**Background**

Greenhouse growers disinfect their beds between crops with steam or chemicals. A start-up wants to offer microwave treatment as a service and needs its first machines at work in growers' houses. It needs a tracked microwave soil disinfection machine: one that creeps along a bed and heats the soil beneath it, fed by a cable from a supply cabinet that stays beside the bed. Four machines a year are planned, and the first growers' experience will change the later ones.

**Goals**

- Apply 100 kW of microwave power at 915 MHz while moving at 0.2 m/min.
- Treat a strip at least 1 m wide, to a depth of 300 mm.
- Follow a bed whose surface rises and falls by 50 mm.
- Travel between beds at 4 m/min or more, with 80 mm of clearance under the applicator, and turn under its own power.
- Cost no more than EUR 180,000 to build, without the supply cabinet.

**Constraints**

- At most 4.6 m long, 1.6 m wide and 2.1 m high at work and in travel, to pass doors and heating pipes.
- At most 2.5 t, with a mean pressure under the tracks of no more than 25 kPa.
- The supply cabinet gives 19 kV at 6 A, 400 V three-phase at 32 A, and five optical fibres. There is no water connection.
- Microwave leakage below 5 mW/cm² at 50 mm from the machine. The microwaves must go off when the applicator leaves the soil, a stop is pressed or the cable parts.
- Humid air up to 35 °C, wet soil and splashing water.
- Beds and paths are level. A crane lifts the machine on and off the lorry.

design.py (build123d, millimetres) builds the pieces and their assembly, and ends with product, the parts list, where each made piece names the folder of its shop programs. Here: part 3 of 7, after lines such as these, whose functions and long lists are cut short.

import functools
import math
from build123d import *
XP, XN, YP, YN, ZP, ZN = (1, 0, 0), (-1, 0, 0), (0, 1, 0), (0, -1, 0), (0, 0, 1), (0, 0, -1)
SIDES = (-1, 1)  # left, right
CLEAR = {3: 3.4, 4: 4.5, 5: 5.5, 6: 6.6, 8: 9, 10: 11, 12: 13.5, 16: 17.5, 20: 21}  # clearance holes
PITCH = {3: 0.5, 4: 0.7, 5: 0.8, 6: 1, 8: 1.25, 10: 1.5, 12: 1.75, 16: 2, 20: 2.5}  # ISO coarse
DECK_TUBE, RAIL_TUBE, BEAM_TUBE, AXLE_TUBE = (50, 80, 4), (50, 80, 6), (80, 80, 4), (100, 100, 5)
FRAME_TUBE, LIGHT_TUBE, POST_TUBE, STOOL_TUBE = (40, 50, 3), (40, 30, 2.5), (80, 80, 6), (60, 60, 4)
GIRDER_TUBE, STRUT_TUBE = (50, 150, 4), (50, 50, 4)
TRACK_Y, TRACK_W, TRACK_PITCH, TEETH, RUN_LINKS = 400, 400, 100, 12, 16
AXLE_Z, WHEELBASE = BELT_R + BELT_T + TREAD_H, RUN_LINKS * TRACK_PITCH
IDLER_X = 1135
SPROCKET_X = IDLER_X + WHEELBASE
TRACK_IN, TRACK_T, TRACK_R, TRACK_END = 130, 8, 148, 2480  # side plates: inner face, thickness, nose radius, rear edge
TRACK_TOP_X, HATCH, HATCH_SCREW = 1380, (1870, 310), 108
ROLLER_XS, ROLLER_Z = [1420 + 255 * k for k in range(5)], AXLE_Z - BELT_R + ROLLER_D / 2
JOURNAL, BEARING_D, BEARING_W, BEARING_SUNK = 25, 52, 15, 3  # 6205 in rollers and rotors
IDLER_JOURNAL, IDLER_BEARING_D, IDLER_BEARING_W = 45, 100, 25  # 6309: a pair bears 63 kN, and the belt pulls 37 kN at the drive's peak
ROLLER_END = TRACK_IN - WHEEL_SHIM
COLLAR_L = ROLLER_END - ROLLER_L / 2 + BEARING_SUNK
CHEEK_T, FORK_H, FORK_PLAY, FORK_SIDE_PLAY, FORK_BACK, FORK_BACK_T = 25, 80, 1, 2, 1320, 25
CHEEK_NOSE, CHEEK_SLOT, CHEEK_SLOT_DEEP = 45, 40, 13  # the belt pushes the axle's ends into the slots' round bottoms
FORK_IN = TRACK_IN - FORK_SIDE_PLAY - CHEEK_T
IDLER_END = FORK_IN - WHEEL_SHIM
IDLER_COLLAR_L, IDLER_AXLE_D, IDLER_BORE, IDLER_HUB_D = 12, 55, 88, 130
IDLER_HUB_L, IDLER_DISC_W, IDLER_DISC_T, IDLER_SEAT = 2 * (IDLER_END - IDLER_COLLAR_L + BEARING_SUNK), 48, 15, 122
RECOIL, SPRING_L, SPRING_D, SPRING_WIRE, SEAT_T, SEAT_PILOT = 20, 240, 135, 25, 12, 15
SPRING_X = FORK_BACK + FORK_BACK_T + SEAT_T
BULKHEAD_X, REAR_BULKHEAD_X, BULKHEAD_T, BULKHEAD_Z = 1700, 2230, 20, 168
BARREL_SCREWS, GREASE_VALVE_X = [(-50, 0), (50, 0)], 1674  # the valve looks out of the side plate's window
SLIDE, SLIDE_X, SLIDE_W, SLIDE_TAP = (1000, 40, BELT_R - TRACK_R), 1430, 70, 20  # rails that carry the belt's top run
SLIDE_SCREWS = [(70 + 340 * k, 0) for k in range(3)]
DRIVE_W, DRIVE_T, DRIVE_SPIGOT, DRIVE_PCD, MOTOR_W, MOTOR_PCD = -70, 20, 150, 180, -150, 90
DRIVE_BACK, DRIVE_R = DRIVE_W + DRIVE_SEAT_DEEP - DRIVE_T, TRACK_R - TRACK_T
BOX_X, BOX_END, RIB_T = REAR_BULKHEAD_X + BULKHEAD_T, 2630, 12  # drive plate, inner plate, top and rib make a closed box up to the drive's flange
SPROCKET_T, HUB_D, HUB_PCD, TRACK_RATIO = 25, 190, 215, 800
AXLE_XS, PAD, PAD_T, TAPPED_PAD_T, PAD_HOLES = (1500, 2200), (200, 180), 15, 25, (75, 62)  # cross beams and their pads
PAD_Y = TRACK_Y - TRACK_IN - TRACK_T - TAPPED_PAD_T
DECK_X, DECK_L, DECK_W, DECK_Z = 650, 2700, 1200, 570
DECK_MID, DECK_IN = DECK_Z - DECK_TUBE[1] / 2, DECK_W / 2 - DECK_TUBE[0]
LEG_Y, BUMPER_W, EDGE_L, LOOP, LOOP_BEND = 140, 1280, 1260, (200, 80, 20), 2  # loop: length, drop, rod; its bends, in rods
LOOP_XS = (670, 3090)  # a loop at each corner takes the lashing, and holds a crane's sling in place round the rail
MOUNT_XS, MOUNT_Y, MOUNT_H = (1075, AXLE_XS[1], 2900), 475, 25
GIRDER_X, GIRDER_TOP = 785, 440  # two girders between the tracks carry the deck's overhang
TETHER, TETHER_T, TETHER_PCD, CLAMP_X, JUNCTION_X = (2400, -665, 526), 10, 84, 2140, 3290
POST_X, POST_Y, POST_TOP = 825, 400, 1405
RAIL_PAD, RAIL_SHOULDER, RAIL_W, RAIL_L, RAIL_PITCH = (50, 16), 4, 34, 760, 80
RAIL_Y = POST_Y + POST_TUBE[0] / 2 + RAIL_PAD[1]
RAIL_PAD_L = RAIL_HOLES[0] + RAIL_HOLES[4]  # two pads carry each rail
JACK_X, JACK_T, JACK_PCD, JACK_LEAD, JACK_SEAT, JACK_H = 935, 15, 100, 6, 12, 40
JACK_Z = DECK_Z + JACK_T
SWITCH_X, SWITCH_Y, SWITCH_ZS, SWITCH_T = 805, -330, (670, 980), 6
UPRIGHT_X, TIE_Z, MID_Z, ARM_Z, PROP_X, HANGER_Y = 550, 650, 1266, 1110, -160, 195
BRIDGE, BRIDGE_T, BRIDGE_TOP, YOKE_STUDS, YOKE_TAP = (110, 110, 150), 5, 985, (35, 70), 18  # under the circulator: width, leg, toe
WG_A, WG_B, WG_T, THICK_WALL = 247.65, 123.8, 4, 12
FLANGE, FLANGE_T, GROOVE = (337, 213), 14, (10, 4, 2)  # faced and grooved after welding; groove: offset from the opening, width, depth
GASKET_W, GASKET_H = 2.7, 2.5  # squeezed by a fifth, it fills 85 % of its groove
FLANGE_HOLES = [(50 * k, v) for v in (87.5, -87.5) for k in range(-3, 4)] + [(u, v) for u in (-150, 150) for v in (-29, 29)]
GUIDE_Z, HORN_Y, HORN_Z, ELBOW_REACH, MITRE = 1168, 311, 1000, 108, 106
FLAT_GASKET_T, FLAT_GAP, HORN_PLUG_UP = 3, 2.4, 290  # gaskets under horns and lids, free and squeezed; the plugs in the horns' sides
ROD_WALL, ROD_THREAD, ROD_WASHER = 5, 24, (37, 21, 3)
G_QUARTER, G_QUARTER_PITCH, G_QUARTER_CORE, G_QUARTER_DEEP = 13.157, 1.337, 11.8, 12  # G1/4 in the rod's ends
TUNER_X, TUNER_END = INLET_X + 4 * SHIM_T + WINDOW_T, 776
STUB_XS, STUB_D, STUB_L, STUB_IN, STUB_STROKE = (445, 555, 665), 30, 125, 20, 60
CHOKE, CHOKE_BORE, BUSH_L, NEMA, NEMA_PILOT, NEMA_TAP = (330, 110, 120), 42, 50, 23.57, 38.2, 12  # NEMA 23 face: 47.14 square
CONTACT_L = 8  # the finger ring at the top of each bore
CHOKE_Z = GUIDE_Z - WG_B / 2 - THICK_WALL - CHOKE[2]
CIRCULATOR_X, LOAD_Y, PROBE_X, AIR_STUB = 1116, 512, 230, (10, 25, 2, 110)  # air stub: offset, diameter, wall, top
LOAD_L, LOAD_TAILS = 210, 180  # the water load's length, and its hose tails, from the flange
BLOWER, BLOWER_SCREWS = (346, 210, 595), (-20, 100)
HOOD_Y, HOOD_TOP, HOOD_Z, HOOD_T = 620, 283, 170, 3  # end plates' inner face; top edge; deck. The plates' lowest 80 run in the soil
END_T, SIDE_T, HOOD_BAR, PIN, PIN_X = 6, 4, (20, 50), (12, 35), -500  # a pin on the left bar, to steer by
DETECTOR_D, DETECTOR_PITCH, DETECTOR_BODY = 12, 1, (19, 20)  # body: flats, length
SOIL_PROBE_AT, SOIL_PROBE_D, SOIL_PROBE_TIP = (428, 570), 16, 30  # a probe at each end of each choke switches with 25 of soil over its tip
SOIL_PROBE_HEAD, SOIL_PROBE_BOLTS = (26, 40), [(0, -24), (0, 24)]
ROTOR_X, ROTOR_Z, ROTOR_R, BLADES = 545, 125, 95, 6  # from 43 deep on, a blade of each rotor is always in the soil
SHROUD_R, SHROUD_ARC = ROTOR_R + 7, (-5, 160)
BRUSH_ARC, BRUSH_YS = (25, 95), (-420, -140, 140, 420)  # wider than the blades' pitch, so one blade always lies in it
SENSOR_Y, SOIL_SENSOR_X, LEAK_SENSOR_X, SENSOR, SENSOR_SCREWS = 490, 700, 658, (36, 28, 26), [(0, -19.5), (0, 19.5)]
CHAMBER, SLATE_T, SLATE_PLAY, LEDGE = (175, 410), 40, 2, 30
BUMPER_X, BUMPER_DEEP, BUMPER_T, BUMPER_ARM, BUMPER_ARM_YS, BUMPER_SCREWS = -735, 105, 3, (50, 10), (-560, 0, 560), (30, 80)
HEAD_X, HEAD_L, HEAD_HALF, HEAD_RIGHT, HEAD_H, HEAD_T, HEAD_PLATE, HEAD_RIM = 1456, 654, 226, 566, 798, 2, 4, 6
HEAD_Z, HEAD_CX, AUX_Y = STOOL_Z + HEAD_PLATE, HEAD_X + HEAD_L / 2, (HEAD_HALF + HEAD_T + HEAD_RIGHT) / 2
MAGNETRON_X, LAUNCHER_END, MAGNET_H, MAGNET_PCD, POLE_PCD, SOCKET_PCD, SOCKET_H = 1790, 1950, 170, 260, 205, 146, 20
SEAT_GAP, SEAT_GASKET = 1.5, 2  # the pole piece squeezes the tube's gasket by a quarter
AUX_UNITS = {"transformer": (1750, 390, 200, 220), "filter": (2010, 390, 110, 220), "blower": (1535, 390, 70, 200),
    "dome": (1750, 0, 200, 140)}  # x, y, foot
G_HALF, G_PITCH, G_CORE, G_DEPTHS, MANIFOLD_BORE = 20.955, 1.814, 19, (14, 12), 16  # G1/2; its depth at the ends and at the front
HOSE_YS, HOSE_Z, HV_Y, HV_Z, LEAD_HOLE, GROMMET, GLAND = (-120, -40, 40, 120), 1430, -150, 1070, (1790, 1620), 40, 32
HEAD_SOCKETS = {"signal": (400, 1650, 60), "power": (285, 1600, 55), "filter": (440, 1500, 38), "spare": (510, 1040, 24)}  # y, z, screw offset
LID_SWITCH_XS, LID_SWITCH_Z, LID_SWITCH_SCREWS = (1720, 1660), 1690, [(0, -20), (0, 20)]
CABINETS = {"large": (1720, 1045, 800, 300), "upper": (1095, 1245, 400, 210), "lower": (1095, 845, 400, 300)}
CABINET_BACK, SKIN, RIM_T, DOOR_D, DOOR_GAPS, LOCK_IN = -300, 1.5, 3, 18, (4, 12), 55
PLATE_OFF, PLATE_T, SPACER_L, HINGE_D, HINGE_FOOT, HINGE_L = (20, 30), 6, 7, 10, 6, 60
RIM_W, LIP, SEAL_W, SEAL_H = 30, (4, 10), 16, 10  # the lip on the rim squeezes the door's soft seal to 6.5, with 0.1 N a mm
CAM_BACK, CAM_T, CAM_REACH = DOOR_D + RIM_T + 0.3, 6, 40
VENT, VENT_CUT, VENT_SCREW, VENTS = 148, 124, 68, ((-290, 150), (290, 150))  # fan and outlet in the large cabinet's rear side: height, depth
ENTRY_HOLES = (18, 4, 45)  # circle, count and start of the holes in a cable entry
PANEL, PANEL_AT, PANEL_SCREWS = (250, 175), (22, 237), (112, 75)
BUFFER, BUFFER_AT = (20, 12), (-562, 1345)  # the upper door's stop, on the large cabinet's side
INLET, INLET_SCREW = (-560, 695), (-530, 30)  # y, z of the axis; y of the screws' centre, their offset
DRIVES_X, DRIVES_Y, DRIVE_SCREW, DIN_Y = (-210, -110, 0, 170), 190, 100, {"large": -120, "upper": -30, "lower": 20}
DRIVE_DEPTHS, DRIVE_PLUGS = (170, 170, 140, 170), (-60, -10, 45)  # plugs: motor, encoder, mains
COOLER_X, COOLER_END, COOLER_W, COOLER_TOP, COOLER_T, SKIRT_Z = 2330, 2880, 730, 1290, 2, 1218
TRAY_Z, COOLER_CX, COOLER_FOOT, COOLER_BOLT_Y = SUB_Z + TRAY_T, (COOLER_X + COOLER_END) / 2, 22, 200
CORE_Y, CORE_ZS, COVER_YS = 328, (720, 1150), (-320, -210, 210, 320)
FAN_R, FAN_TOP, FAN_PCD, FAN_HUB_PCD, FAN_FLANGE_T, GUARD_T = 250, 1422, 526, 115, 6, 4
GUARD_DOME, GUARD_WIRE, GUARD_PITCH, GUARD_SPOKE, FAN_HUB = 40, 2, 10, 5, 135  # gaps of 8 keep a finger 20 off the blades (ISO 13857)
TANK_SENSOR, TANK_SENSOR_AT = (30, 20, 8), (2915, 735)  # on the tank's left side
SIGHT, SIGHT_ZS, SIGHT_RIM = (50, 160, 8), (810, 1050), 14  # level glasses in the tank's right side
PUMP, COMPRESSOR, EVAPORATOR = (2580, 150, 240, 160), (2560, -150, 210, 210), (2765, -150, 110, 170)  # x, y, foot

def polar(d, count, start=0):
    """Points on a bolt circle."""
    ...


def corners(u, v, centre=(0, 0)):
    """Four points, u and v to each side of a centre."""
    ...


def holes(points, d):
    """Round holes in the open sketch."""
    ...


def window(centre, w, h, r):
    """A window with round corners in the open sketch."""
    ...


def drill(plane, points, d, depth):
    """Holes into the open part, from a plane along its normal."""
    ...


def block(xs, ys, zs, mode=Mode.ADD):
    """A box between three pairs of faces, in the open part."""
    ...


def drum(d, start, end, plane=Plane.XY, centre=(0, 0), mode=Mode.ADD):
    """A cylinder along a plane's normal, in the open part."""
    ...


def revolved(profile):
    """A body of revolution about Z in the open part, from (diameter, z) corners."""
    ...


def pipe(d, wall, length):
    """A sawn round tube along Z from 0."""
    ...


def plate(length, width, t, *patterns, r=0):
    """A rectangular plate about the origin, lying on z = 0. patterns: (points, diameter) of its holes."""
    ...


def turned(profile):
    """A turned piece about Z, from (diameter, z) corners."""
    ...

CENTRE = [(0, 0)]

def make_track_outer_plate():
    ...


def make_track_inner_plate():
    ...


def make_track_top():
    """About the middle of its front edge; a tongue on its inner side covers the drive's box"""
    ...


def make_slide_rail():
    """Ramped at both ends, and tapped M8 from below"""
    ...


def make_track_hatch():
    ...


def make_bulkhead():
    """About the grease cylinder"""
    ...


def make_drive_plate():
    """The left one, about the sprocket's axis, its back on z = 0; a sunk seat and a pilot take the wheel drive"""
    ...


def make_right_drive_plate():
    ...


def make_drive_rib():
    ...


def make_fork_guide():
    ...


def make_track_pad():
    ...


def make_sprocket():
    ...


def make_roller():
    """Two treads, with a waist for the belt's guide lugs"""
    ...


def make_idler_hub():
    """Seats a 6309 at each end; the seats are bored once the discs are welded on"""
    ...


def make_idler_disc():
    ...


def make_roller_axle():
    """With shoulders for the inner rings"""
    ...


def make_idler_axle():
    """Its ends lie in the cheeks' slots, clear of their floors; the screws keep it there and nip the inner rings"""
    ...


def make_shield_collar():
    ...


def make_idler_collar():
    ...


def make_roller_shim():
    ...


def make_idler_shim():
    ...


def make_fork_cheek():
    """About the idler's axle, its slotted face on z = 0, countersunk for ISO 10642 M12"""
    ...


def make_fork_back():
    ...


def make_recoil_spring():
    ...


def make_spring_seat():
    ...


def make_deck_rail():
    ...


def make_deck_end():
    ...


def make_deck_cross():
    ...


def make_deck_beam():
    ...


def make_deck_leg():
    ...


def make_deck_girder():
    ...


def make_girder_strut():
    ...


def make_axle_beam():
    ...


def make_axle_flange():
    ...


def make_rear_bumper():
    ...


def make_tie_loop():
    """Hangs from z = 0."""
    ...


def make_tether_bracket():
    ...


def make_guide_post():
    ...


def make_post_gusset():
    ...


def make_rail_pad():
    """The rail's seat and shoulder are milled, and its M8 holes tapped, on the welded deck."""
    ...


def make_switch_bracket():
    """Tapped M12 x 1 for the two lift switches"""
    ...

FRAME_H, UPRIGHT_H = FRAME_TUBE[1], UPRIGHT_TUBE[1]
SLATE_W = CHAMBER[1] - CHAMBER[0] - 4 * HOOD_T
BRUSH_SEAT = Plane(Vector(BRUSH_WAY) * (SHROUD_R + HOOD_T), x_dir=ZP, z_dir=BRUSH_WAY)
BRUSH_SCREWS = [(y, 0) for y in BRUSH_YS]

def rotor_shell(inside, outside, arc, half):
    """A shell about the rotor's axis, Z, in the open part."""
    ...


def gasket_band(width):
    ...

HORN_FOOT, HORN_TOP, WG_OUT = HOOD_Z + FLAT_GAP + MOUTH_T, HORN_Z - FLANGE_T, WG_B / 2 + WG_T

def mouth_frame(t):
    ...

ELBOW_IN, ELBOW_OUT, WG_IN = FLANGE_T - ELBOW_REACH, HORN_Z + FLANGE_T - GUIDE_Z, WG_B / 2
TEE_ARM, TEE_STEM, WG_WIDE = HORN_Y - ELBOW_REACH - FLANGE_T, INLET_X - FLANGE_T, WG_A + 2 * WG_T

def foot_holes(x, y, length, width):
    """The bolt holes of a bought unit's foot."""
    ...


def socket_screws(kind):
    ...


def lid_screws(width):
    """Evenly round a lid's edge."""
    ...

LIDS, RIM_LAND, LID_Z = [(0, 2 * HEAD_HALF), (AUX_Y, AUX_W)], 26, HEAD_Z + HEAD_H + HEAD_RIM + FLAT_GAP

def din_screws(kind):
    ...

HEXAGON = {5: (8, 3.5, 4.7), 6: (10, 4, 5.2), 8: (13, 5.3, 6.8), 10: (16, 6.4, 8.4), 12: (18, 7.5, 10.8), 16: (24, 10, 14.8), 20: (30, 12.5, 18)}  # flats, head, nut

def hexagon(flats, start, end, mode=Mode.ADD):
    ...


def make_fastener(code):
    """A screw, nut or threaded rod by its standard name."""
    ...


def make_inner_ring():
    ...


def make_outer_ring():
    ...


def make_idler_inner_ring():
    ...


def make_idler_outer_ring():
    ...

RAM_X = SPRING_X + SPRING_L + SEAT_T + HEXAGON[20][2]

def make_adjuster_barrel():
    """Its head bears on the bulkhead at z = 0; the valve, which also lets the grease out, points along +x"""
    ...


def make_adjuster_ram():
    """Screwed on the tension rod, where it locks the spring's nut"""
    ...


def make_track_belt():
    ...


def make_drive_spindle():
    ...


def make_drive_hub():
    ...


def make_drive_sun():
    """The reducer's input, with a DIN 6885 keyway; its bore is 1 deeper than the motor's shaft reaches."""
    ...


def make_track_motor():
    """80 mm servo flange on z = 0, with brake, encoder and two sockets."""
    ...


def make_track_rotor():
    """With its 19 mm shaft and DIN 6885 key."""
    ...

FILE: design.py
def make_safety_edge():
    with BuildPart() as part:
        with BuildSketch(Plane.XZ):
            Polygon((0, -11), (12, -11), (20, -5), (20, 5), (12, 11), (0, 11), align=None)
        extrude(amount=EDGE_L / 2, both=True)
    return part.part


def make_hood_sensor():
    """Its foot on z = 0; it looks along +z."""
    length, width, high = SENSOR
    with BuildPart() as part:
        block((-length / 2, length / 2), (-BUMPER_ARM[0] / 2, BUMPER_ARM[0] / 2), (0, 4))
        block((-length / 2, length / 2), (-width / 2, width / 2), (4, high))
        drum(20, high, high + 3)
        drill(Plane.XY, SENSOR_SCREWS, CLEAR[5], 4)
    return part.part


def make_side_detector():
    """Its shoulder on z = 0; its nose ends flush with the side plate"""
    flats, length = DETECTOR_BODY
    with BuildPart() as part:
        drum(DETECTOR_D, 0, END_T + SIDE_T)
        hexagon(flats, -length / 2, 0)
        drum(flats - 1, -length, -length / 2)
    return part.part


def make_soil_probe():
    """Its flange on z = 0; the rod hangs through the hood's deck, and feels the soil at its tip"""
    tip, d, (head, high) = SOIL_PROBE_TIP - HOOD_Z, SOIL_PROBE_D, SOIL_PROBE_HEAD
    with BuildPart() as part:
        with BuildSketch():
            SlotCenterToCenter(2 * SOIL_PROBE_BOLTS[1][1] - 12, 28, rotation=90)
            holes(SOIL_PROBE_BOLTS, CLEAR[5])
        extrude(amount=4)
        revolved([(0, tip), (d / 2, tip), (d, tip + d / 4), (d, 0), (head, 0), (head, high - 2), (head - 4, high), (0, high)])
    return part.part


def make_shroud_brush():
    """Shuts the slot over a rotor, and earths it; its wires are drawn as the blades press them back"""
    with BuildPart() as part:
        rotor_shell(ROTOR_R + 0.1, SHROUD_R, BRUSH_ARC, HOOD_Y - 0.5)
        drill(BRUSH_SEAT, BRUSH_SCREWS, 5, -9)
    return part.part


def make_mouth_gasket():
    return mouth_frame(FLAT_GASKET_T)


def lid_gasket(width):
    with BuildPart() as part:
        with BuildSketch():
            RectangleRounded(HEAD_L, width, 4)
            window((0, 0), HEAD_L - 2 * RIM_LAND, width - 2 * RIM_LAND, 4)
            holes(lid_screws(width), CLEAR[5])
        extrude(amount=FLAT_GASKET_T)
    return part.part


def make_slate():
    return plate(SLATE_W, 2 * (HOOD_Y + END_T) - SLATE_PLAY, SLATE_T)


def gasket(height):
    with BuildPart() as part:
        extrude(gasket_band(GASKET_W), amount=height)
    return part.part


def make_full_gasket():
    return gasket(2 * GASKET_H)


def make_half_gasket():
    return gasket(GASKET_H)


def guide_port(plane, length):
    """A WR975 flange on a plane, with a length of guide behind it, in the open part."""
    with BuildSketch(plane) as sketch:
        RectangleRounded(*FLANGE, 4)
        holes(FLANGE_HOLES, CLEAR[10])
    extrude(sketch.sketch, amount=FLANGE_T)
    with BuildSketch(plane) as sketch:
        Rectangle(WG_WIDE, 2 * WG_OUT)
    extrude(sketch.sketch, amount=length)


def guide_bore(plane, length):
    with BuildSketch(plane) as sketch:
        Rectangle(WG_A, WG_B)
    extrude(sketch.sketch, amount=length, mode=Mode.SUBTRACT)


PROBE_SCREWS, YOKE = [(0, -35), (0, 35)], WG_OUT + 80


def make_circulator():
    reach, branch = CIRCULATOR_X - TUNER_END, LOAD_Y - ELBOW_REACH
    ports = [(Plane((s * reach, 0, 0), x_dir=YP, z_dir=(-s, 0, 0)), reach) for s in SIDES] + [(Plane((0, branch, 0), x_dir=XP, z_dir=YN), branch)]
    with BuildPart() as part:
        for port in ports:
            guide_port(*port)
        drum(250, -WG_OUT - 60, WG_OUT + 60)
        block((-60, 60), (-165, -135), (-YOKE, YOKE))
        for s in SIDES:
            block((-60, 60), (-165, 100), (s * (WG_OUT + 60), s * YOKE))
            block((s * PROBE_X - 28, s * PROBE_X + 28), (-48, 48), (WG_OUT, WG_OUT + 10))
            drill(Plane.XY.offset(WG_OUT), [(s * PROBE_X + u, v) for u, v in PROBE_SCREWS], 5, 10)
            drum(16, YOKE, WG_OUT + 115, centre=(s * 30, 60))
        drill(Plane.XY.offset(-YOKE), corners(*YOKE_STUDS), 12, YOKE_TAP)
        for port in ports:
            guide_bore(*port)
    return part.part


def make_probe():
    with BuildPart() as part:
        block((-25, 25), (-45, 45), (0, 4))
        drum(44, 4, 34)
        drum(16, 34, 54)
        drill(Plane.XY, PROBE_SCREWS, CLEAR[5], 4)
    return part.part


def make_water_load():
    with BuildPart() as part:
        guide_port(Plane.XY, LOAD_L)
        guide_bore(Plane.XY, 150)
        for s in SIDES:
            drum(20, -WG_OUT - 35, -WG_OUT + 1, Plane.XZ, (s * 60, LOAD_TAILS))
    return part.part


def make_stub_actuator():
    """NEMA 23 face on z = 0; its rod's piston runs between the ends of the inner room."""
    with BuildPart() as part:
        block((-28.5, 28.5), (-28.5, 28.5), (-120, 0))
        drum(38.1, 0, 2)
        drill(Plane.XY.offset(-6), corners(NEMA, NEMA), CLEAR[5], 6)
        with Locations(*[(u, v, -63) for u, v in corners(NEMA + 1, NEMA + 1)]):
            Box(12, 12, 114, mode=Mode.SUBTRACT)
        drum(20, -24 - STUB_STROKE, -14, mode=Mode.SUBTRACT)
        drum(10.1, -14, 2, mode=Mode.SUBTRACT)
    return part.part


def make_contact_ring():
    """Its fingers are drawn as the stub presses them back"""
    d = CHOKE_BORE + 0.04
    return pipe(d, (d - STUB_D - 0.1) / 2, CONTACT_L)


def make_rod_washer():
    outside, bore, t = ROD_WASHER
    return pipe(outside, (outside - bore) / 2, t)


ROD_TAIL = (45, 17)  # its length, and its height over the rod's end


def make_rod_elbow():
    with BuildPart() as part:
        drum(G_QUARTER, -9, 0)
        hexagon(17, 0, 7)
        drum(16, 7, 26)
        drum(10, 0, ROD_TAIL[0], Plane.YZ, (0, ROD_TAIL[1]))
    return part.part


STUB_Z = GUIDE_Z - WG_IN + STUB_IN - STUB_L


def make_stub_rod():
    piston, top = STUB_IN - STUB_STROKE - 24, STUB_Z - CHOKE_Z
    return turned([(0, piston), (19.9, piston), (19.9, piston + 10), (10, piston + 10), (10, top), (6, top), (6, top + 11), (0, top + 11)])


BLOWER_FOOT, BLOWER_PIPE = UPRIGHT_X - FRAME_H / 2 - BLOWER[0], (95, 365)


def make_air_blower():
    """About the scroll's centre."""
    with BuildPart() as part:
        drum(316, -50, 50, Plane.XZ)
        drum(140, -75, -50, Plane.XZ)
        drum(110, -75, -69, Plane.XZ, mode=Mode.SUBTRACT)
        drum(60, -73, -69, Plane.XZ)
        drum(160, 50, 284, Plane.XZ)
        drum(75, 0, BLOWER_PIPE[1], centre=(BLOWER_PIPE[0], 0))
        drum(120, 170, 182, centre=(BLOWER_PIPE[0], 0))
        block((40, BLOWER_FOOT), (BLOWER_SCREWS[0] - BLOWER[1] - 20, BLOWER_SCREWS[1] - BLOWER[1] + 20), (TIE_Z - BLOWER[2] - 20, TIE_Z - BLOWER[2] + 20))
        block((-120, -70), (-220, -140), (-35, 35))
        drum(20, 35, 55, centre=(-95, -180))
        drill(Plane.YZ.offset(BLOWER_FOOT - 18), [(y - BLOWER[1], TIE_Z - BLOWER[2]) for y in BLOWER_SCREWS], 8, 18)
    return part.part

def make_electromagnet():
    with BuildPart() as part:
        revolved([(176, 0), (320, 0), (320, 15), (306, 15), (306, MAGNET_H - 15), (320, MAGNET_H - 15), (320, MAGNET_H), (176, MAGNET_H)])
        drill(Plane.XY, polar(MAGNET_PCD, 4, 45), CLEAR[8], MAGNET_H)
        drill(Plane.XY.offset(MAGNET_H - 14), polar(POLE_PCD, 4), 8, 14)
    return part.part


def make_magnetron():
    """Output dome below, anode, cathode stem and filament terminals above."""
    dome = [(0, -105), (44, -101), (78, -86), (96, -64), (100, -45), (100, SOCKET_H + SEAT_GAP)]
    return turned(dome + [(128, SOCKET_H + SEAT_GAP), (128, MAGNET_H), (88, MAGNET_H), (88, 230), (70, 230), (70, 350), (84, 350), (84, 375),
        (50, 375), (50, 400), (24, 400), (24, 430), (0, 430)])


def make_seat_gasket():
    return pipe(124, 12, SEAT_GASKET)


def make_lid_switch():
    """Its back on z = 0; the lid holds its plunger 4 down, of a stroke of 6 that switches at 2."""
    with BuildPart() as part:
        block((-15, 15), (-35, 35), (0, 50))
        drum(10, LID_SWITCH_Z - LID_Z, -35, Plane.XZ, (0, 38))
        drill(Plane.XY, LID_SWITCH_SCREWS, 4, 10)
    return part.part


def foot(length, width, size=6):
    block((-length / 2, length / 2), (-width / 2, width / 2), (0, 5))
    drill(Plane.XY, foot_holes(0, 0, length, width), CLEAR[size], 5)


def make_filament_transformer():
    with BuildPart() as part:
        foot(*AUX_UNITS["transformer"][2:])
        block((-95, 95), (-40, 40), (5, 225))
        drum(160, 45, 185)
        for s in SIDES:
            drum(30, 225, 285, centre=(s * 50, 0))
    return part.part


def make_anode_filter():
    with BuildPart() as part:
        foot(*AUX_UNITS["filter"][2:])
        block((-50, 50), (-80, 80), (5, 200))
        for s in SIDES:
            drum(36, 200, 270, centre=(0, s * 45))
    return part.part


def make_cathode_blower():
    with BuildPart() as part:
        foot(*AUX_UNITS["blower"][2:])
        drum(150, -32, 32, Plane.YZ, (0, 78))
        drum(48, 78, 185, centre=(0, -48))
    return part.part


def make_dome_blower():
    """Its outlet's soft rim lies under the launcher's air holes."""
    x, _, *sizes = AUX_UNITS["dome"]
    with BuildPart() as part:
        foot(*sizes)
        drum(140, -35, 35, Plane.XZ, (-25, 73))
        drum(76, 73, GUIDE_Z - WG_OUT - HEAD_Z, centre=(MAGNETRON_X - x, 0))
    return part.part


def wall_unit(width, high, screws):
    """A metal case, 30 deep, that is screwed to a wall on z = 0 from behind."""
    with BuildPart() as part:
        block((-width / 2, width / 2), (-high / 2, high / 2), (0, 30))
        drill(Plane.XY, screws, 5, 8)
    return part.part


def head_socket(kind):
    return [(y - HEAD_SOCKETS[kind][0], z - HEAD_SOCKETS[kind][1]) for y, z in socket_screws(kind)]


def make_signal_sockets():
    with BuildPart() as part:
        block((-68, 68), (-28, 28), (0, 8))
        for x in (-40, 0, 40):
            block((x - 15, x + 15), (-24, 24), (8, 30))
        drill(Plane.XY, head_socket("signal"), 4, 7)
    return part.part


def make_power_socket():
    with BuildPart() as part:
        block((-25, 25), (-65, 65), (0, 8))
        block((-20, 20), (-46, 46), (8, 36))
        drill(Plane.XY, head_socket("power"), 4, 7)
    return part.part


def make_socket_cover():
    with BuildPart() as part:
        block((-42, 42), (-35, 35), (0, 8))
        drill(Plane.XY, head_socket("spare"), 4, 7)
    return part.part


def make_air_filter():
    with BuildPart() as part:
        revolved([(0, 0), (90, 0), (90, 10), (76, 18), (60, 18), (60, 12), (0, 12)])
        drill(Plane.XY, head_socket("filter"), 4, 7)
    return part.part


def water_fitting():
    """The G1/2 nipple and hexagon of a water fitting, in the open part."""
    drum(G_HALF, -10, 0)
    hexagon(27, 0, 14)


def make_water_valve():
    with BuildPart() as part:
        water_fitting()
        drum(32, 14, 48)
        drum(14, 48, 85)
        drum(10, 0, 30, Plane.YZ, (0, 31))
        block((30, 36), (-7, 7), (22, 72))
        drum(10, -10, 85, mode=Mode.SUBTRACT)
    return part.part


FLOW_HEAD = (31, 32, 13)  # its middle, along and over the water's way; half its width


def make_flow_monitor():
    along, over, half = FLOW_HEAD
    with BuildPart() as part:
        water_fitting()
        drum(32, 14, 48)
        drum(14, 48, 85)
        block((12, over + 14), (-half, half), (along - 15, along + 15))
        drum(10, -10, 85, mode=Mode.SUBTRACT)
    return part.part


def make_water_elbow():
    with BuildPart() as part:
        water_fitting()
        drum(26, 14, 40)
        drum(20, 0, 50, Plane.YZ, (0, 27))
    return part.part


def make_air_vent():
    with BuildPart() as part:
        water_fitting()
        drum(26, 14, 40)
        drum(16, 0, 70, Plane.YZ, (0, 27))
        drum(34, 70, 118, Plane.YZ, (0, 27))
        drum(12, 118, 132, Plane.YZ, (0, 27))
    return part.part


def make_water_plug():
    with BuildPart() as part:
        water_fitting()
    return part.part


def make_grommet():
    return turned([(30, -2), (GROMMET + 1, -2), (GROMMET + 4, 0), (GROMMET, 0), (GROMMET, 2), (GROMMET + 4, 2), (GROMMET + 1, 4), (30, 4)])


def make_gland():
    """Its seal closes on the hose or lead, and is drawn for the thickest"""
    with BuildPart() as part:
        revolved([(0, -10), (GLAND, -10), (GLAND, 10), (35, 10), (35, 22), (26, 29), (0, 29)])
        hexagon(36, 0, 6)
        drum(18.4, -10, 29, mode=Mode.SUBTRACT)
    return part.part


def make_gland_nut():
    with BuildPart() as part:
        hexagon(36, 0, 5)
        drum(GLAND, 0, 5, mode=Mode.SUBTRACT)
    return part.part


def make_cable_entry():
    """Its membrane closes on each cable; the holes are drawn for the thickest"""
    with BuildPart() as part:
        revolved([(0, -2), (GROMMET + 1, -2), (GROMMET + 4, 0), (GROMMET, 0), (GROMMET, SKIN), (GROMMET + 4, SKIN), (GROMMET + 1, 4), (0, 4)])
        drill(Plane.XY.offset(-2), polar(*ENTRY_HOLES), 11, 6)
    return part.part


def door_seal(size):
    middle = size - 2 * RIM_W + LIP[0]
    with BuildPart() as part:
        with BuildSketch():
            for side, r, mode in ((middle + SEAL_W, 2 + SEAL_W, Mode.ADD), (middle - SEAL_W, 2, Mode.SUBTRACT)):
                RectangleRounded(side, side, r, mode=mode)
        extrude(amount=SEAL_H)
    return part.part


def cabinet_vent(deep):
    """A louvred filter on z = 0, which reaches so deep into the cabinet."""
    with BuildPart() as part:
        block((-VENT / 2, VENT / 2), (-VENT / 2, VENT / 2), (0, 10))
        block((1 - VENT_CUT / 2, VENT_CUT / 2 - 1), (1 - VENT_CUT / 2, VENT_CUT / 2 - 1), (-deep, 0))
        with Locations(*[(0, 16 * k, 10) for k in range(-3, 4)]):
            Box(VENT_CUT - 8, 8, 10, mode=Mode.SUBTRACT)
        drill(Plane.XY, corners(VENT_SCREW, VENT_SCREW), 4, 9.5)
    return part.part


def make_lock_housing():
    """The door's face on z = 0. The notch in its inner end stops the insert's tab both ways."""
    end = 0.2 - CAM_BACK
    with BuildPart() as part:
        revolved([(14.1, end), (22, end), (22, 0), (28, 0), (28, 2), (24, 5), (18.1, 5), (18.1, 0.9), (14.1, 0.9)])
        block((-2, 12), (-2, 12), (end, end + 2), Mode.SUBTRACT)
    return part.part


def make_lock_insert():
    """With a slot for the key, and a square for the cam."""
    with BuildPart() as part:
        revolved([(0, -CAM_BACK), (14, -CAM_BACK), (14, 1), (18, 1), (18, 5), (0, 5)])
        block((-1.5, 1.5), (-7, 7), (2, 5), Mode.SUBTRACT)
        block((0, 10), (-2, 2), (-CAM_BACK, 2 - CAM_BACK))
        block((-4, 4), (-4, 4), (0.3 - CAM_BACK - CAM_T, -CAM_BACK))
        drum(6, -CAM_BACK - CAM_T, 9 - CAM_BACK, mode=Mode.SUBTRACT)
    return part.part


def make_lock_cam():
    """Hangs from z = 0, pointing to -x; its edges are ramps that draw the door in."""
    with BuildPart() as part:
        with BuildSketch(Plane.YZ.offset(-CAM_REACH)):
            Polygon((-10, -CAM_T), (10, -CAM_T), (10, 0.8 - CAM_T), (1, 0), (-1, 0), (-10, 0.8 - CAM_T), align=None)
        extrude(amount=CAM_REACH)
        drum(20, -CAM_T, 0)
        block((-4.05, 4.05), (-4.05, 4.05), (-CAM_T, 0), Mode.SUBTRACT)
    return part.part


def make_lock_nut():
    with BuildPart() as part:
        hexagon(27, 0, 4)
        drum(22, 0, 4, mode=Mode.SUBTRACT)
    return part.part


def make_hinge_leaf():
    """The two outer knuckles and the pin, about Z; their feet are welded to the rim at +y."""
    with BuildPart() as part:
        for zs in ((-HINGE_L / 2, -HINGE_L / 4), (HINGE_L / 4, HINGE_L / 2)):
            drum(HINGE_D, *zs)
            block((-3, 3), (0, HINGE_FOOT), zs)
        drum(6, -HINGE_L / 2, HINGE_L / 2)
    return part.part


def make_hinge_knuckle():
    """The middle knuckle; its foot is welded to the door's edge at -x."""
    zs = (0.1 - HINGE_L / 4, HINGE_L / 4 - 0.1)
    with BuildPart() as part:
        drum(HINGE_D, *zs)
        block((-HINGE_FOOT, 0), (-2, 2), zs)
        drum(6.1, *zs, mode=Mode.SUBTRACT)
    return part.part


def din_rail(kind):
    """35 x 7.5 top-hat rail."""
    half = [(13.5, 0), (13.5, 6.5), (17.5, 6.5), (17.5, 7.5), (12.5, 7.5), (12.5, 1)]
    with BuildPart() as part:
        with BuildSketch(Plane.YZ):
            Polygon(*half, *[(-y, z) for y, z in reversed(half)], align=None)
        extrude(amount=CABINETS[kind][2] / 2 - 95, both=True)
        drill(Plane.XY, [(x - PLATE_OFF[0], 0) for x, _ in din_screws(kind)], CLEAR[5], 1)
    return part.part


def din_module(width, height, depth):
    """A module for the 35 mm rail, with a step for its terminals above and below."""
    with BuildPart() as part:
        block((-width / 2, width / 2), (-height / 2, height / 2), (4.5, 0.7 * depth))
        block((-width / 2, width / 2), (-height / 4, height / 4), (0.7 * depth, depth))
        block((-width / 2, width / 2), (-17.5, 17.5), (6.5, 7.5), Mode.SUBTRACT)
        block((-width / 2, width / 2), (-14.5, 14.5), (4.5, 6.5), Mode.SUBTRACT)
    return part.part


def panel_drive(width, depth):
    """A drive that is screwed to a mounting plate, with its plugs on the front."""
    with BuildPart() as part:
        block((-width / 2, width / 2), (-DRIVE_SCREW - 10, DRIVE_SCREW + 10), (0, 3))
        block((-width / 2, width / 2), (-88, 88), (3, depth))
        for y in DRIVE_PLUGS:
            block((-12, 12), (y - 18, y + 18), (depth, depth + 14))
        drill(Plane.XY, [(0, s * DRIVE_SCREW) for s in SIDES], CLEAR[5], 3)
    return part.part


def make_touch_panel():
    with BuildPart() as part:
        with BuildSketch():
            RectangleRounded(*PANEL, 6)
        extrude(amount=9)
        block((23 - PANEL[0] / 2, PANEL[0] / 2 - 23), (23 - PANEL[1] / 2, PANEL[1] / 2 - 23), (-45, 0))
        block((16 - PANEL[0] / 2, PANEL[0] / 2 - 16), (20 - PANEL[1] / 2, PANEL[1] / 2 - 14), (8, 9), Mode.SUBTRACT)
        drill(Plane.XY, corners(*PANEL_SCREWS), 4, 6)
    return part.part


def make_stop_button():
    return turned([(0, -50), (22, -50), (22, 2), (30, 2), (30, 20), (42, 24), (42, 34), (30, 39), (0, 39)])


def make_stop_collar():
    return pipe(96, 36.8, 2)


def make_push_button():
    return turned([(0, -45), (22, -45), (22, 0), (30, 0), (30, 10), (23, 10), (23, 14), (0, 14)])


def make_flush_button():
    """Its bezel guards it."""
    return turned([(0, -45), (22, -45), (22, 0), (30, 0), (30, 6), (23, 6), (23, 5), (0, 5)])


def make_door_buffer():
    d, high = BUFFER
    return turned([(0, -high), (0.84 * d, -high), (d, 0), (0, 0)])


def make_lock_ring():
    return pipe(30, 4, 6)


INLET_TAPS = corners(INLET_SCREW[1], INLET_SCREW[1], (INLET_SCREW[0] - INLET[0], 0))


def make_power_inlet():
    """IEC 60309, 400 V 32 A."""
    with BuildPart() as part:
        block((-40, 72), (-45, 45), (0, 14))
        with BuildSketch():
            RectangleRounded(80, 84, 20)
        extrude(amount=58)
        revolved([(0, 58), (78, 58), (78, 100), (90, 104), (90, 135), (64, 135), (64, 85), (0, 85)])
        drill(Plane.XY, INLET_TAPS, 5, 12)
    return part.part


def make_power_plug():
    return turned([(0, 88), (64, 88), (64, 135), (80, 135), (80, 165), (68, 170), (62, 245), (44, 250), (44, 275), (0, 275)])


def make_tether_socket():
    with BuildPart() as part:
        block((-40, 40), (-40, 40), (0, 8))
        drum(60, -40, 0)
        drum(56, 8, 40)
        drill(Plane.XY, polar(TETHER_PCD, 4, 45), CLEAR[6], 8)
    return part.part


def make_tether_plug():
    return turned([(0, -225), (44, -225), (50, -195), (88, -190), (100, -178), (100, -45), (88, -24), (60, -24), (60, -42), (0, -42)])


DECK_SCREWS = [(-35, 0), (35, 0)]


def make_cable_clamp():
    with BuildPart() as part:
        block((-45, 45), (-15, 15), (0, 5))
        block((-22, 22), (-20, 20), (5, 50))
        drum(22, -22, 22, Plane.YZ, (0, 28), Mode.SUBTRACT)
        drill(Plane.XY, DECK_SCREWS, CLEAR[5], 5)
    return part.part


def make_junction_box():
    with BuildPart() as part:
        block((-45, 45), (-22, 22), (0, 5))
        block((-26, 26), (-24, 70), (5, 50))
        drill(Plane.XY, DECK_SCREWS, CLEAR[5], 5)
    return part.part


CORE = (COOLER_END - COOLER_X - 2 * COOLER_T, 60, 580)


def make_cooler_core():
    """A finned coil between end plates, standing on z = 0."""
    with BuildPart() as part:
        Box(*CORE, align=(Align.CENTER, Align.CENTER, Align.MIN))
        with Locations((0, CORE[1] / 2, CORE[2] / 2), (0, -CORE[1] / 2, CORE[2] / 2)):
            Box(CORE[0] - 30, 8, CORE[2] - 24, mode=Mode.SUBTRACT)
        with Locations(*[(0, s * (CORE[1] / 2 - 4), CORE[2] * (k + 0.5) / 12) for s in SIDES for k in range(12)]):
            Box(CORE[0] - 30, 2, 2, mode=Mode.SUBTRACT)
        for start in (-CORE[0] / 2, CORE[0] / 2 - 12):
            drill(Plane.YZ.offset(start), [(0, z - TRAY_Z - 10) for z in CORE_ZS], 6, 12)
    return part.part


def make_water_pump():
    with BuildPart() as part:
        foot(*PUMP[2:])
        block((-60, 90), (-40, 40), (5, 40))
        drum(130, -60, 150, Plane.YZ, (0, 100))
        drum(150, -170, -60, Plane.YZ, (0, 100))
        drum(28, 170, 210, centre=(-115, 0))
        drum(28, -200, -170, Plane.YZ, (0, 100))
    return part.part


def make_compressor():
    with BuildPart() as part:
        foot(*COMPRESSOR[2:], 8)
        revolved([(0, 5), (200, 5), (232, 30), (232, 490), (200, 520), (110, 533), (0, 533)])
        block((-150, -100), (-50, 50), (90, 190))
    return part.part


def make_evaporator():
    with BuildPart() as part:
        foot(*EVAPORATOR[2:], 8)
        block((-50, 50), (-56, 56), (5, 535))
    return part.part


def make_fan_guard():
    """Wire rings on eight spokes, three quarters open; its eyes lie on z = 0, and the motor hangs from its hub."""
    hub, foot = FAN_HUB / 2, FAN_PCD / 2 - 7
    high, low = GUARD_DOME + GUARD_SPOKE / 2 + 0.5, GUARD_SPOKE / 2 + 0.5
    centre = (hub ** 2 + high ** 2 - foot ** 2 - low ** 2) / (2 * (high - low))
    dome = math.hypot(foot, low - centre)
    with BuildPart() as part:
        with BuildSketch(Plane.XY.offset(GUARD_DOME)):
            Circle(hub + 3)
            holes(CENTRE, 20)
            holes(polar(FAN_HUB_PCD, 4, 45), CLEAR[6])
        extrude(amount=GUARD_T)
        with BuildSketch():
            with Locations(*polar(FAN_PCD, 8, 22.5)):
                Circle(10)
            holes(polar(FAN_PCD, 8, 22.5), CLEAR[6])
        extrude(amount=GUARD_T)
        for u, v in polar(2, 8, 22.5):
            with BuildSketch(Plane((u * foot, v * foot, low), x_dir=(-v, u, 0), z_dir=(u * (centre - low), v * (centre - low), foot))):
                Circle(GUARD_SPOKE / 2)
            revolve(axis=Axis((0, 0, centre), (v, -u, 0)), revolution_arc=math.degrees(math.asin(foot / dome) - math.asin(hub / dome)))
        with BuildSketch(Plane.XZ):
            with Locations(*[(r, centre + math.sqrt((dome + GUARD_SPOKE / 2) ** 2 - r ** 2)) for r in range(FAN_R - 2, int(hub) + 5, -GUARD_PITCH)]):
                Circle(GUARD_WIRE / 2)
        revolve(axis=Axis.Z)
    return part.part


def make_fan_motor():
    """With its terminal box, up to the guard's hub."""
    with BuildPart() as part:
        revolved([(0, GUARD_DOME), (FAN_HUB - 4, GUARD_DOME), (FAN_HUB - 4, -14), (100, -14), (100, -90), (0, -90)])
        drill(Plane.XY.offset(GUARD_DOME), polar(FAN_HUB_PCD, 4, 45), 6, -12)
    return part.part


def make_fan_wheel():
    with BuildPart() as part:
        with Locations((0, 0, -68)):
            with PolarLocations(145, 5):
                Box(170, 125, 3, rotation=(28, 0, 0))
        revolved([(0, -108), (FAN_HUB, -108), (FAN_HUB, -18), (0, -18)])
        drum(100.1, -90.1, -18, mode=Mode.SUBTRACT)
    return part.part


def make_sight_glass():
    width, high, t = SIGHT
    with BuildPart() as part:
        add(plate(width, high, t, r=6))
        with BuildSketch(Plane.XY.offset(t)):
            SlotOverall(high - 2 * SIGHT_RIM, width - 2 * SIGHT_RIM, rotation=90)
        extrude(amount=-3, mode=Mode.SUBTRACT)
    return part.part


def make_tank_sensor():
    return plate(*TANK_SENSOR, r=3)


def make_filler_cap():
    return turned([(0, 22), (70, 22), (74, 18), (74, -14), (61, -14), (59, -12), (59, 0), (0, 0)])


# ---------------------------------------------------------------- the parts list: what each piece is, and where its copies lie

S235, S355, C45, STAINLESS = "mild steel S235", "structural steel S355", "steel C45", "stainless steel 304"
SHEET_ALU, PLATE_ALU, BRASS = "aluminium 5052-H32", "aluminium 6061-T6", "brass C360"
BLACK, BLUE, GREY, ZINC = "black paint", "#1f5fb4 paint", "#a4a7b8 paint", "zinc steel"
FLIP = Rot(180, 0, 0)
PIECES, MAKERS, PLACES, BODIES = {}, {}, {}, {"chassis": []}


def at(point, z=ZP, x=None):
    """The place with its origin at a point and its own Z and X along two directions."""
    return Location(Plane(point, x_dir=x or (YP if abs(z[0]) == 1 else XP), z_dir=z))


def run(start, along, up=ZP):
    """The place of a tube or bar that runs from a point."""
    return at(start, up, along)


def on(frames, points, z=0):
    """Places at points of one or more frames."""
    return [f * Pos(u, v, z) for f in (frames if isinstance(frames, list) else [frames]) for u, v in points]


def copies(name):
    return [f"{name}-{k + 1}" for k in range(len(PLACES[name]))]


def share(name, k, count=2):
    """The k-th of equal shares of a piece's copies: the left (0) or right (1) ones, if not said otherwise."""
    size = len(PLACES[name]) // count
    return copies(name)[k * size:(k + 1) * size]


def listed(name, maker, entry, places, body):
    """body: one name, or several among which the copies are shared evenly."""
    PIECES[name], MAKERS[name], PLACES[name] = entry, maker, places
    bodies = [body] if isinstance(body, str) else body
    for k, each in enumerate(bodies):
        BODIES.setdefault(each, []).extend(share(name, k, len(bodies)))


def made(name, maker, material, finish, places, body="chassis"):
    listed(name, maker, {"folder": maker.__name__.removeprefix("make_"), "material": material, "finish": finish or material}, places, body)


def bought(name, maker, what, finish, grams, places, body="chassis", **more):
    listed(name, maker, {"bought": what, "finish": finish, "grams": grams, **more}, places, body)


def standard(name, code, places, body="chassis", maker=None, **more):
    listed(name, maker or functools.partial(make_fastener, code), {"bought": code, **more}, places, body)


def bolted(name, code, places, grip, body="chassis", nut="ISO7040"):
    """Bolts with their nuts; grip: one length, or one for each. The nuts lock by a nylon insert, except where microwaves would heat it."""
    grips = grip if isinstance(grip, list) else [grip] * len(places)
    standard(f"{name} bolt", code, places, body)
    standard(f"{name} nut", f"{nut} " + code.split()[1].split("x")[0], [p * Pos(0, 0, -g) * FLIP for p, g in zip(places, grips)], body)


def thread(d, start, end, male=False, pitch=None):
    return {"male": male, "d": d, "pitch": pitch or PITCH[d], "from": list(start), "to": list(end)}


def taps(points, d, start, end):
    return [thread(d, (u, v, start), (u, v, end)) for u, v in points]


def nipple(d, pitch, start, end, male=True):
    return [thread(d, (0, 0, start), (0, 0, end), male, pitch)]


# Track units
HANDS = ("left", "right")
SPROCKETS, MOTORS, FORKS, IDLERS = ([f"{hand} {what}" for hand in HANDS] for what in ("sprocket", "motor", "fork", "idler"))
ROLLERS = [f"{hand} roller {k + 1}" for hand in HANDS for k in range(len(ROLLER_XS))]


def track_plates(x, t, *ws, z=AXLE_Z):
    """Upright plates in both track units, each from w to w + t."""
    return [at((x, s * (TRACK_Y + w) + t * (s > 0), z), YN) for s in SIDES for w in ws]


def track_axes(xs, z=AXLE_Z):
    """Frames on the centre planes of both tracks, Z outward."""
    return [at((x, s * TRACK_Y, z), (0, s, 0)) for s in SIDES for x in xs]


def both_ends(frames, reach):
    return [f * turn * Pos(0, 0, reach) for f in frames for turn in (Pos(), FLIP)]


def on_rod(*xs, way=XP):
    return [at((x, s * TRACK_Y, AXLE_Z), way) for s in SIDES for x in xs]


def wheel_bearings(name, places, turning, fixed):
    standard(f"{name} outer ring", "BEARING 6205", places, turning, make_outer_ring)
    standard(f"{name} inner ring", "BEARING 6205", places, fixed, make_inner_ring)


DRIVE_AXES, IDLER_AXES, ROLLER_AXES = track_axes([SPROCKET_X]), track_axes([IDLER_X]), track_axes(ROLLER_XS, ROLLER_Z)
TRACK_OUT, SEAT_X, STOP_X = TRACK_IN + TRACK_T, SPRING_X + SPRING_L + SEAT_T, SPRING_X + SEAT_PILOT + RECOIL
NUT_20 = HEXAGON[20][2]
made("Track outer plate", make_track_outer_plate, S355, BLACK, track_plates(IDLER_X, TRACK_T, TRACK_IN))
made("Track inner plate", make_track_inner_plate, S355, BLACK, track_plates(IDLER_X, TRACK_T, -TRACK_OUT))
made("Track top", make_track_top, S355, BLACK, [at((TRACK_TOP_X, s * TRACK_Y, AXLE_Z + TRACK_R - TRACK_T / 2), (0, 0, s)) for s in SIDES])
SLIDES = [Pos(SLIDE_X, s * TRACK_Y + e * SLIDE_W, AXLE_Z + TRACK_R) for s in SIDES for e in SIDES]
made("Slide rail", make_slide_rail, "acetal (POM)", "black plastic", SLIDES)
standard("Slide screw", "ISO4017 M8x25", [p * FLIP for p in on(SLIDES, SLIDE_SCREWS, -TRACK_T)])
made("Bulkhead", make_bulkhead, S355, BLACK, on_rod(BULKHEAD_X, REAR_BULKHEAD_X))
made("Drive plate", make_drive_plate, S355, BLACK, [DRIVE_AXES[0] * Pos(0, 0, DRIVE_BACK)])
made("Right drive plate", make_right_drive_plate, S355, BLACK, [DRIVE_AXES[1] * Pos(0, 0, DRIVE_BACK)])
made("Drive rib", make_drive_rib, S235, BLACK, [Pos(BOX_X, s * (TRACK_Y + (DRIVE_BACK - TRACK_IN) / 2), BULKHEAD_Z) for s in SIDES])
made("Fork guide", make_fork_guide, S235, BLACK,
    [Pos(IDLER_X - CHEEK_NOSE, s * TRACK_Y + e * (TRACK_IN - 10), AXLE_Z - 6 + v * (FORK_H / 2 + FORK_PLAY + 6)) for s in SIDES for e in SIDES for v in SIDES])
made("Track pad", make_track_pad, S355, BLACK, [f * Pos(0, 0, PAD_Y - TRACK_Y) for f in track_axes(AXLE_XS)])
HATCHES = [f * Pos(0, 0, TRACK_OUT) for f in track_axes([HATCH[0]], HATCH[1])]
made("Track hatch", make_track_hatch, S235, BLACK, HATCHES)
standard("Hatch screw", "ISO7380 M6x10", on(HATCHES, [(s * HATCH_SCREW, 0) for s in SIDES], 3), finish="blackened steel")
made("Roller", make_roller, C45, BLACK, ROLLER_AXES, ROLLERS)
made("Roller axle", make_roller_axle, C45, ZINC, ROLLER_AXES)
wheel_bearings("Roller", both_ends(ROLLER_AXES, ROLLER_END - COLLAR_L - BEARING_W), ROLLERS, "chassis")
made("Shield collar", make_shield_collar, C45, ZINC, both_ends(ROLLER_AXES, ROLLER_END - COLLAR_L))
made("Roller shim", make_roller_shim, STAINLESS, None, [at(p.position, tuple(Plane(p).z_dir), ZP) for p in both_ends(ROLLER_AXES, ROLLER_END)])
standard("Roller screw", "ISO4017 M12x30", both_ends(ROLLER_AXES, TRACK_OUT), finish="blackened steel")
made("Idler hub", make_idler_hub, S355, BLACK, IDLER_AXES, IDLERS)
made("Idler disc", make_idler_disc, S355, BLACK, both_ends(IDLER_AXES, IDLER_DISC_W), IDLERS)
made("Idler axle", make_idler_axle, "alloy steel 42CrMo4", ZINC, IDLER_AXES, FORKS)
IDLER_BEARING, IDLER_RINGS = "sealed ball bearing 6309-2RS, 45 x 100 x 25", both_ends(IDLER_AXES, IDLER_END - IDLER_COLLAR_L - IDLER_BEARING_W)
bought("Idler outer ring", make_idler_outer_ring, IDLER_BEARING, "steel", 600, IDLER_RINGS, IDLERS)
bought("Idler inner ring", make_idler_inner_ring, IDLER_BEARING, "steel", 240, IDLER_RINGS, FORKS)
made("Idler collar", make_idler_collar, C45, ZINC, on(IDLER_RINGS, CENTRE, IDLER_BEARING_W), FORKS)
made("Idler shim", make_idler_shim, STAINLESS, None, both_ends(IDLER_AXES, IDLER_END), FORKS)
made("Fork cheek", make_fork_cheek, S355, BLACK, both_ends(IDLER_AXES, FORK_IN), FORKS)
made("Fork back", make_fork_back, S355, BLACK, on_rod(FORK_BACK), FORKS)
standard("Idler screw", "ISO10642 M12x35", both_ends(IDLER_AXES, FORK_IN + CHEEK_T), FORKS)
standard("Tension rod", "ROD M20x370", on_rod(FORK_BACK - 35, way=XN))
standard("Rod nut", "ISO4032 M20", on_rod(FORK_BACK - NUT_20, STOP_X, SEAT_X))
standard("Rod lock nut", "ISO4035 M20", on_rod(FORK_BACK - NUT_20 - 10, STOP_X + NUT_20))
ADJUSTER, BARRELS = "grease cylinder for track tension, ram 45, 80 stroke, 400 bar, with valve", [at((BULKHEAD_X, s * TRACK_Y, AXLE_Z), XP, (0, s, 0)) for s in SIDES]
bought("Adjuster barrel", make_adjuster_barrel, ADJUSTER, BLACK, 3200, BARRELS, threads=taps(BARREL_SCREWS, 10, 0, -20))
bought("Adjuster ram", make_adjuster_ram, ADJUSTER, "chrome", 1300, on_rod(RAM_X), threads=taps(CENTRE, 20, 0, 32))
standard("Adjuster screw", "ISO4017 M10x35", on(BARRELS, BARREL_SCREWS, BULKHEAD_T))
made("Spring seat", make_spring_seat, C45, ZINC, on_rod(SPRING_X - SEAT_T) + on_rod(SEAT_X, way=XN), FORKS + ["chassis"] * 2)
made("Recoil spring", make_recoil_spring, "spring steel", BLACK, on_rod(SPRING_X), FORKS)
WHEEL_DRIVE, SERVO = "planetary wheel drive reducer 800:1, 3500 N m, with taper roller bearings and face seal", "servo motor 400 V 750 W 3000 rpm with 24 V brake and absolute encoder"
MOTOR_FACES = [f * Pos(0, 0, MOTOR_W) for f in DRIVE_AXES]
bought("Drive spindle", make_drive_spindle, WHEEL_DRIVE, BLACK, 20000, DRIVE_AXES,
    threads=taps(polar(DRIVE_PCD, 8, 22.5), 12, DRIVE_W, DRIVE_W + 23) + taps(polar(MOTOR_PCD, 4, 45), 6, MOTOR_W, MOTOR_W + 14))
bought("Drive hub", make_drive_hub, WHEEL_DRIVE, BLACK, 22000, DRIVE_AXES, SPROCKETS, threads=taps(polar(HUB_PCD, 8), 12, -SPROCKET_T / 2, -35))
bought("Drive sun", make_drive_sun, WHEEL_DRIVE, "steel", 1500, DRIVE_AXES, MOTORS)
standard("Drive screw", "ISO4762 M12x35", on([f * FLIP for f in DRIVE_AXES], polar(DRIVE_PCD, 8, 22.5), -DRIVE_BACK))
bought("Track motor", make_track_motor, SERVO, BLACK, 2900, MOTOR_FACES)
bought("Track rotor", make_track_rotor, SERVO, "steel", 900, MOTOR_FACES, MOTORS)
standard("Motor screw", "ISO4762 M6x20", on([f * FLIP for f in MOTOR_FACES], polar(MOTOR_PCD, 4, 45), 8))
made("Sprocket", make_sprocket, "wear steel 450 HB", BLACK, [f * Pos(0, 0, -SPROCKET_T / 2) for f in DRIVE_AXES], SPROCKETS)
standard("Sprocket screw", "ISO4762 M12x45", on(DRIVE_AXES, polar(HUB_PCD, 8), SPROCKET_T / 2), SPROCKETS, finish="blackened steel")
bought("Track belt", make_track_belt, "rubber track belt 400 x 100 x 44 with steel cores", "black rubber", 95000,
    [at((IDLER_X + WHEELBASE / 2, s * TRACK_Y, AXLE_Z), YN) for s in SIDES], material="rubber")


# Deck, jack and guides
def across_deck(xs):
    return [run((x, -DECK_IN, DECK_MID), YP) for x in xs]


def outward(x, y, *zs, along=ZP):
    """Frames on both sides of the machine, Z outward."""
    return [at((x, s * y, z), (0, s, 0), along) for s in SIDES for z in zs]


DECK_END, RAIL_Z = DECK_X + DECK_L, POST_TOP - RAIL_L
made("Deck rail", make_deck_rail, S355, BLACK, [Pos(DECK_X, s * (DECK_IN + DECK_TUBE[0] / 2), DECK_MID) for s in SIDES])
made("Deck end", make_deck_end, S355, BLACK, across_deck((DECK_X + DECK_TUBE[0] / 2, DECK_END - DECK_TUBE[0] / 2)))
made("Deck cross", make_deck_cross, S355, BLACK, across_deck(MOUNT_XS[::2]))
made("Deck beam", make_deck_beam, S355, BLACK, across_deck((POST_X, *AXLE_XS)))
made("Deck leg", make_deck_leg, S355, BLACK, [run((x, s * LEG_Y, AXLE_Z + AXLE_TUBE[1] / 2), ZP, XP) for x in AXLE_XS for s in SIDES])
GIRDER_Y = LEG_Y - (BEAM_TUBE[0] + GIRDER_TUBE[0]) / 2
made("Deck girder", make_deck_girder, S355, BLACK, [Pos(GIRDER_X, s * GIRDER_Y, GIRDER_TOP - GIRDER_TUBE[1] / 2) for s in SIDES])

made("Girder strut", make_girder_strut, S355, BLACK, [run((x, s * GIRDER_Y, GIRDER_TOP), ZP, XP) for x in (POST_X, MOUNT_XS[0]) for s in SIDES])
made("Axle beam", make_axle_beam, S355, BLACK, [run((x, PAD_T - PAD_Y, AXLE_Z), YP) for x in AXLE_XS])
AXLE_FLANGES = [at((x, s * PAD_Y, AXLE_Z), (0, -s, 0)) for s in SIDES for x in AXLE_XS]
made("Axle flange", make_axle_flange, S355, BLACK, AXLE_FLANGES)
standard("Track screw", "ISO4017 M16x35", on(AXLE_FLANGES, corners(*PAD_HOLES), PAD_T))
made("Rear bumper", make_rear_bumper, S355, BLACK, [run((DECK_END + FRAME_TUBE[0] / 2, -BUMPER_W / 2, DECK_MID), YP)])
made("Tie loop", make_tie_loop, S235, BLACK, [Pos(x, s * (DECK_IN + DECK_TUBE[0] / 2), DECK_Z - DECK_TUBE[1]) for x in LOOP_XS for s in SIDES])
made("Tether bracket", make_tether_bracket, S355, BLACK, [Pos(*TETHER)])
made("Guide post", make_guide_post, S355, BLACK, [run((POST_X, s * POST_Y, DECK_Z), ZP, XP) for s in SIDES])
made("Post gusset", make_post_gusset, S355, BLACK, [at((POST_X + 4 * s, s * (POST_Y - POST_TUBE[0] / 2), DECK_Z), (-s, 0, 0), (0, -s, 0)) for s in SIDES])
made("Rail pad", make_rail_pad, S235, BLACK, outward(POST_X, RAIL_Y - RAIL_PAD[1], RAIL_Z, POST_TOP - RAIL_PAD_L))
made("Switch bracket", make_switch_bracket, S355, BLACK, [at((SWITCH_X, SWITCH_Y, sum(SWITCH_ZS) / 2), XP)])
JACK = Pos(JACK_X, 0, JACK_Z)
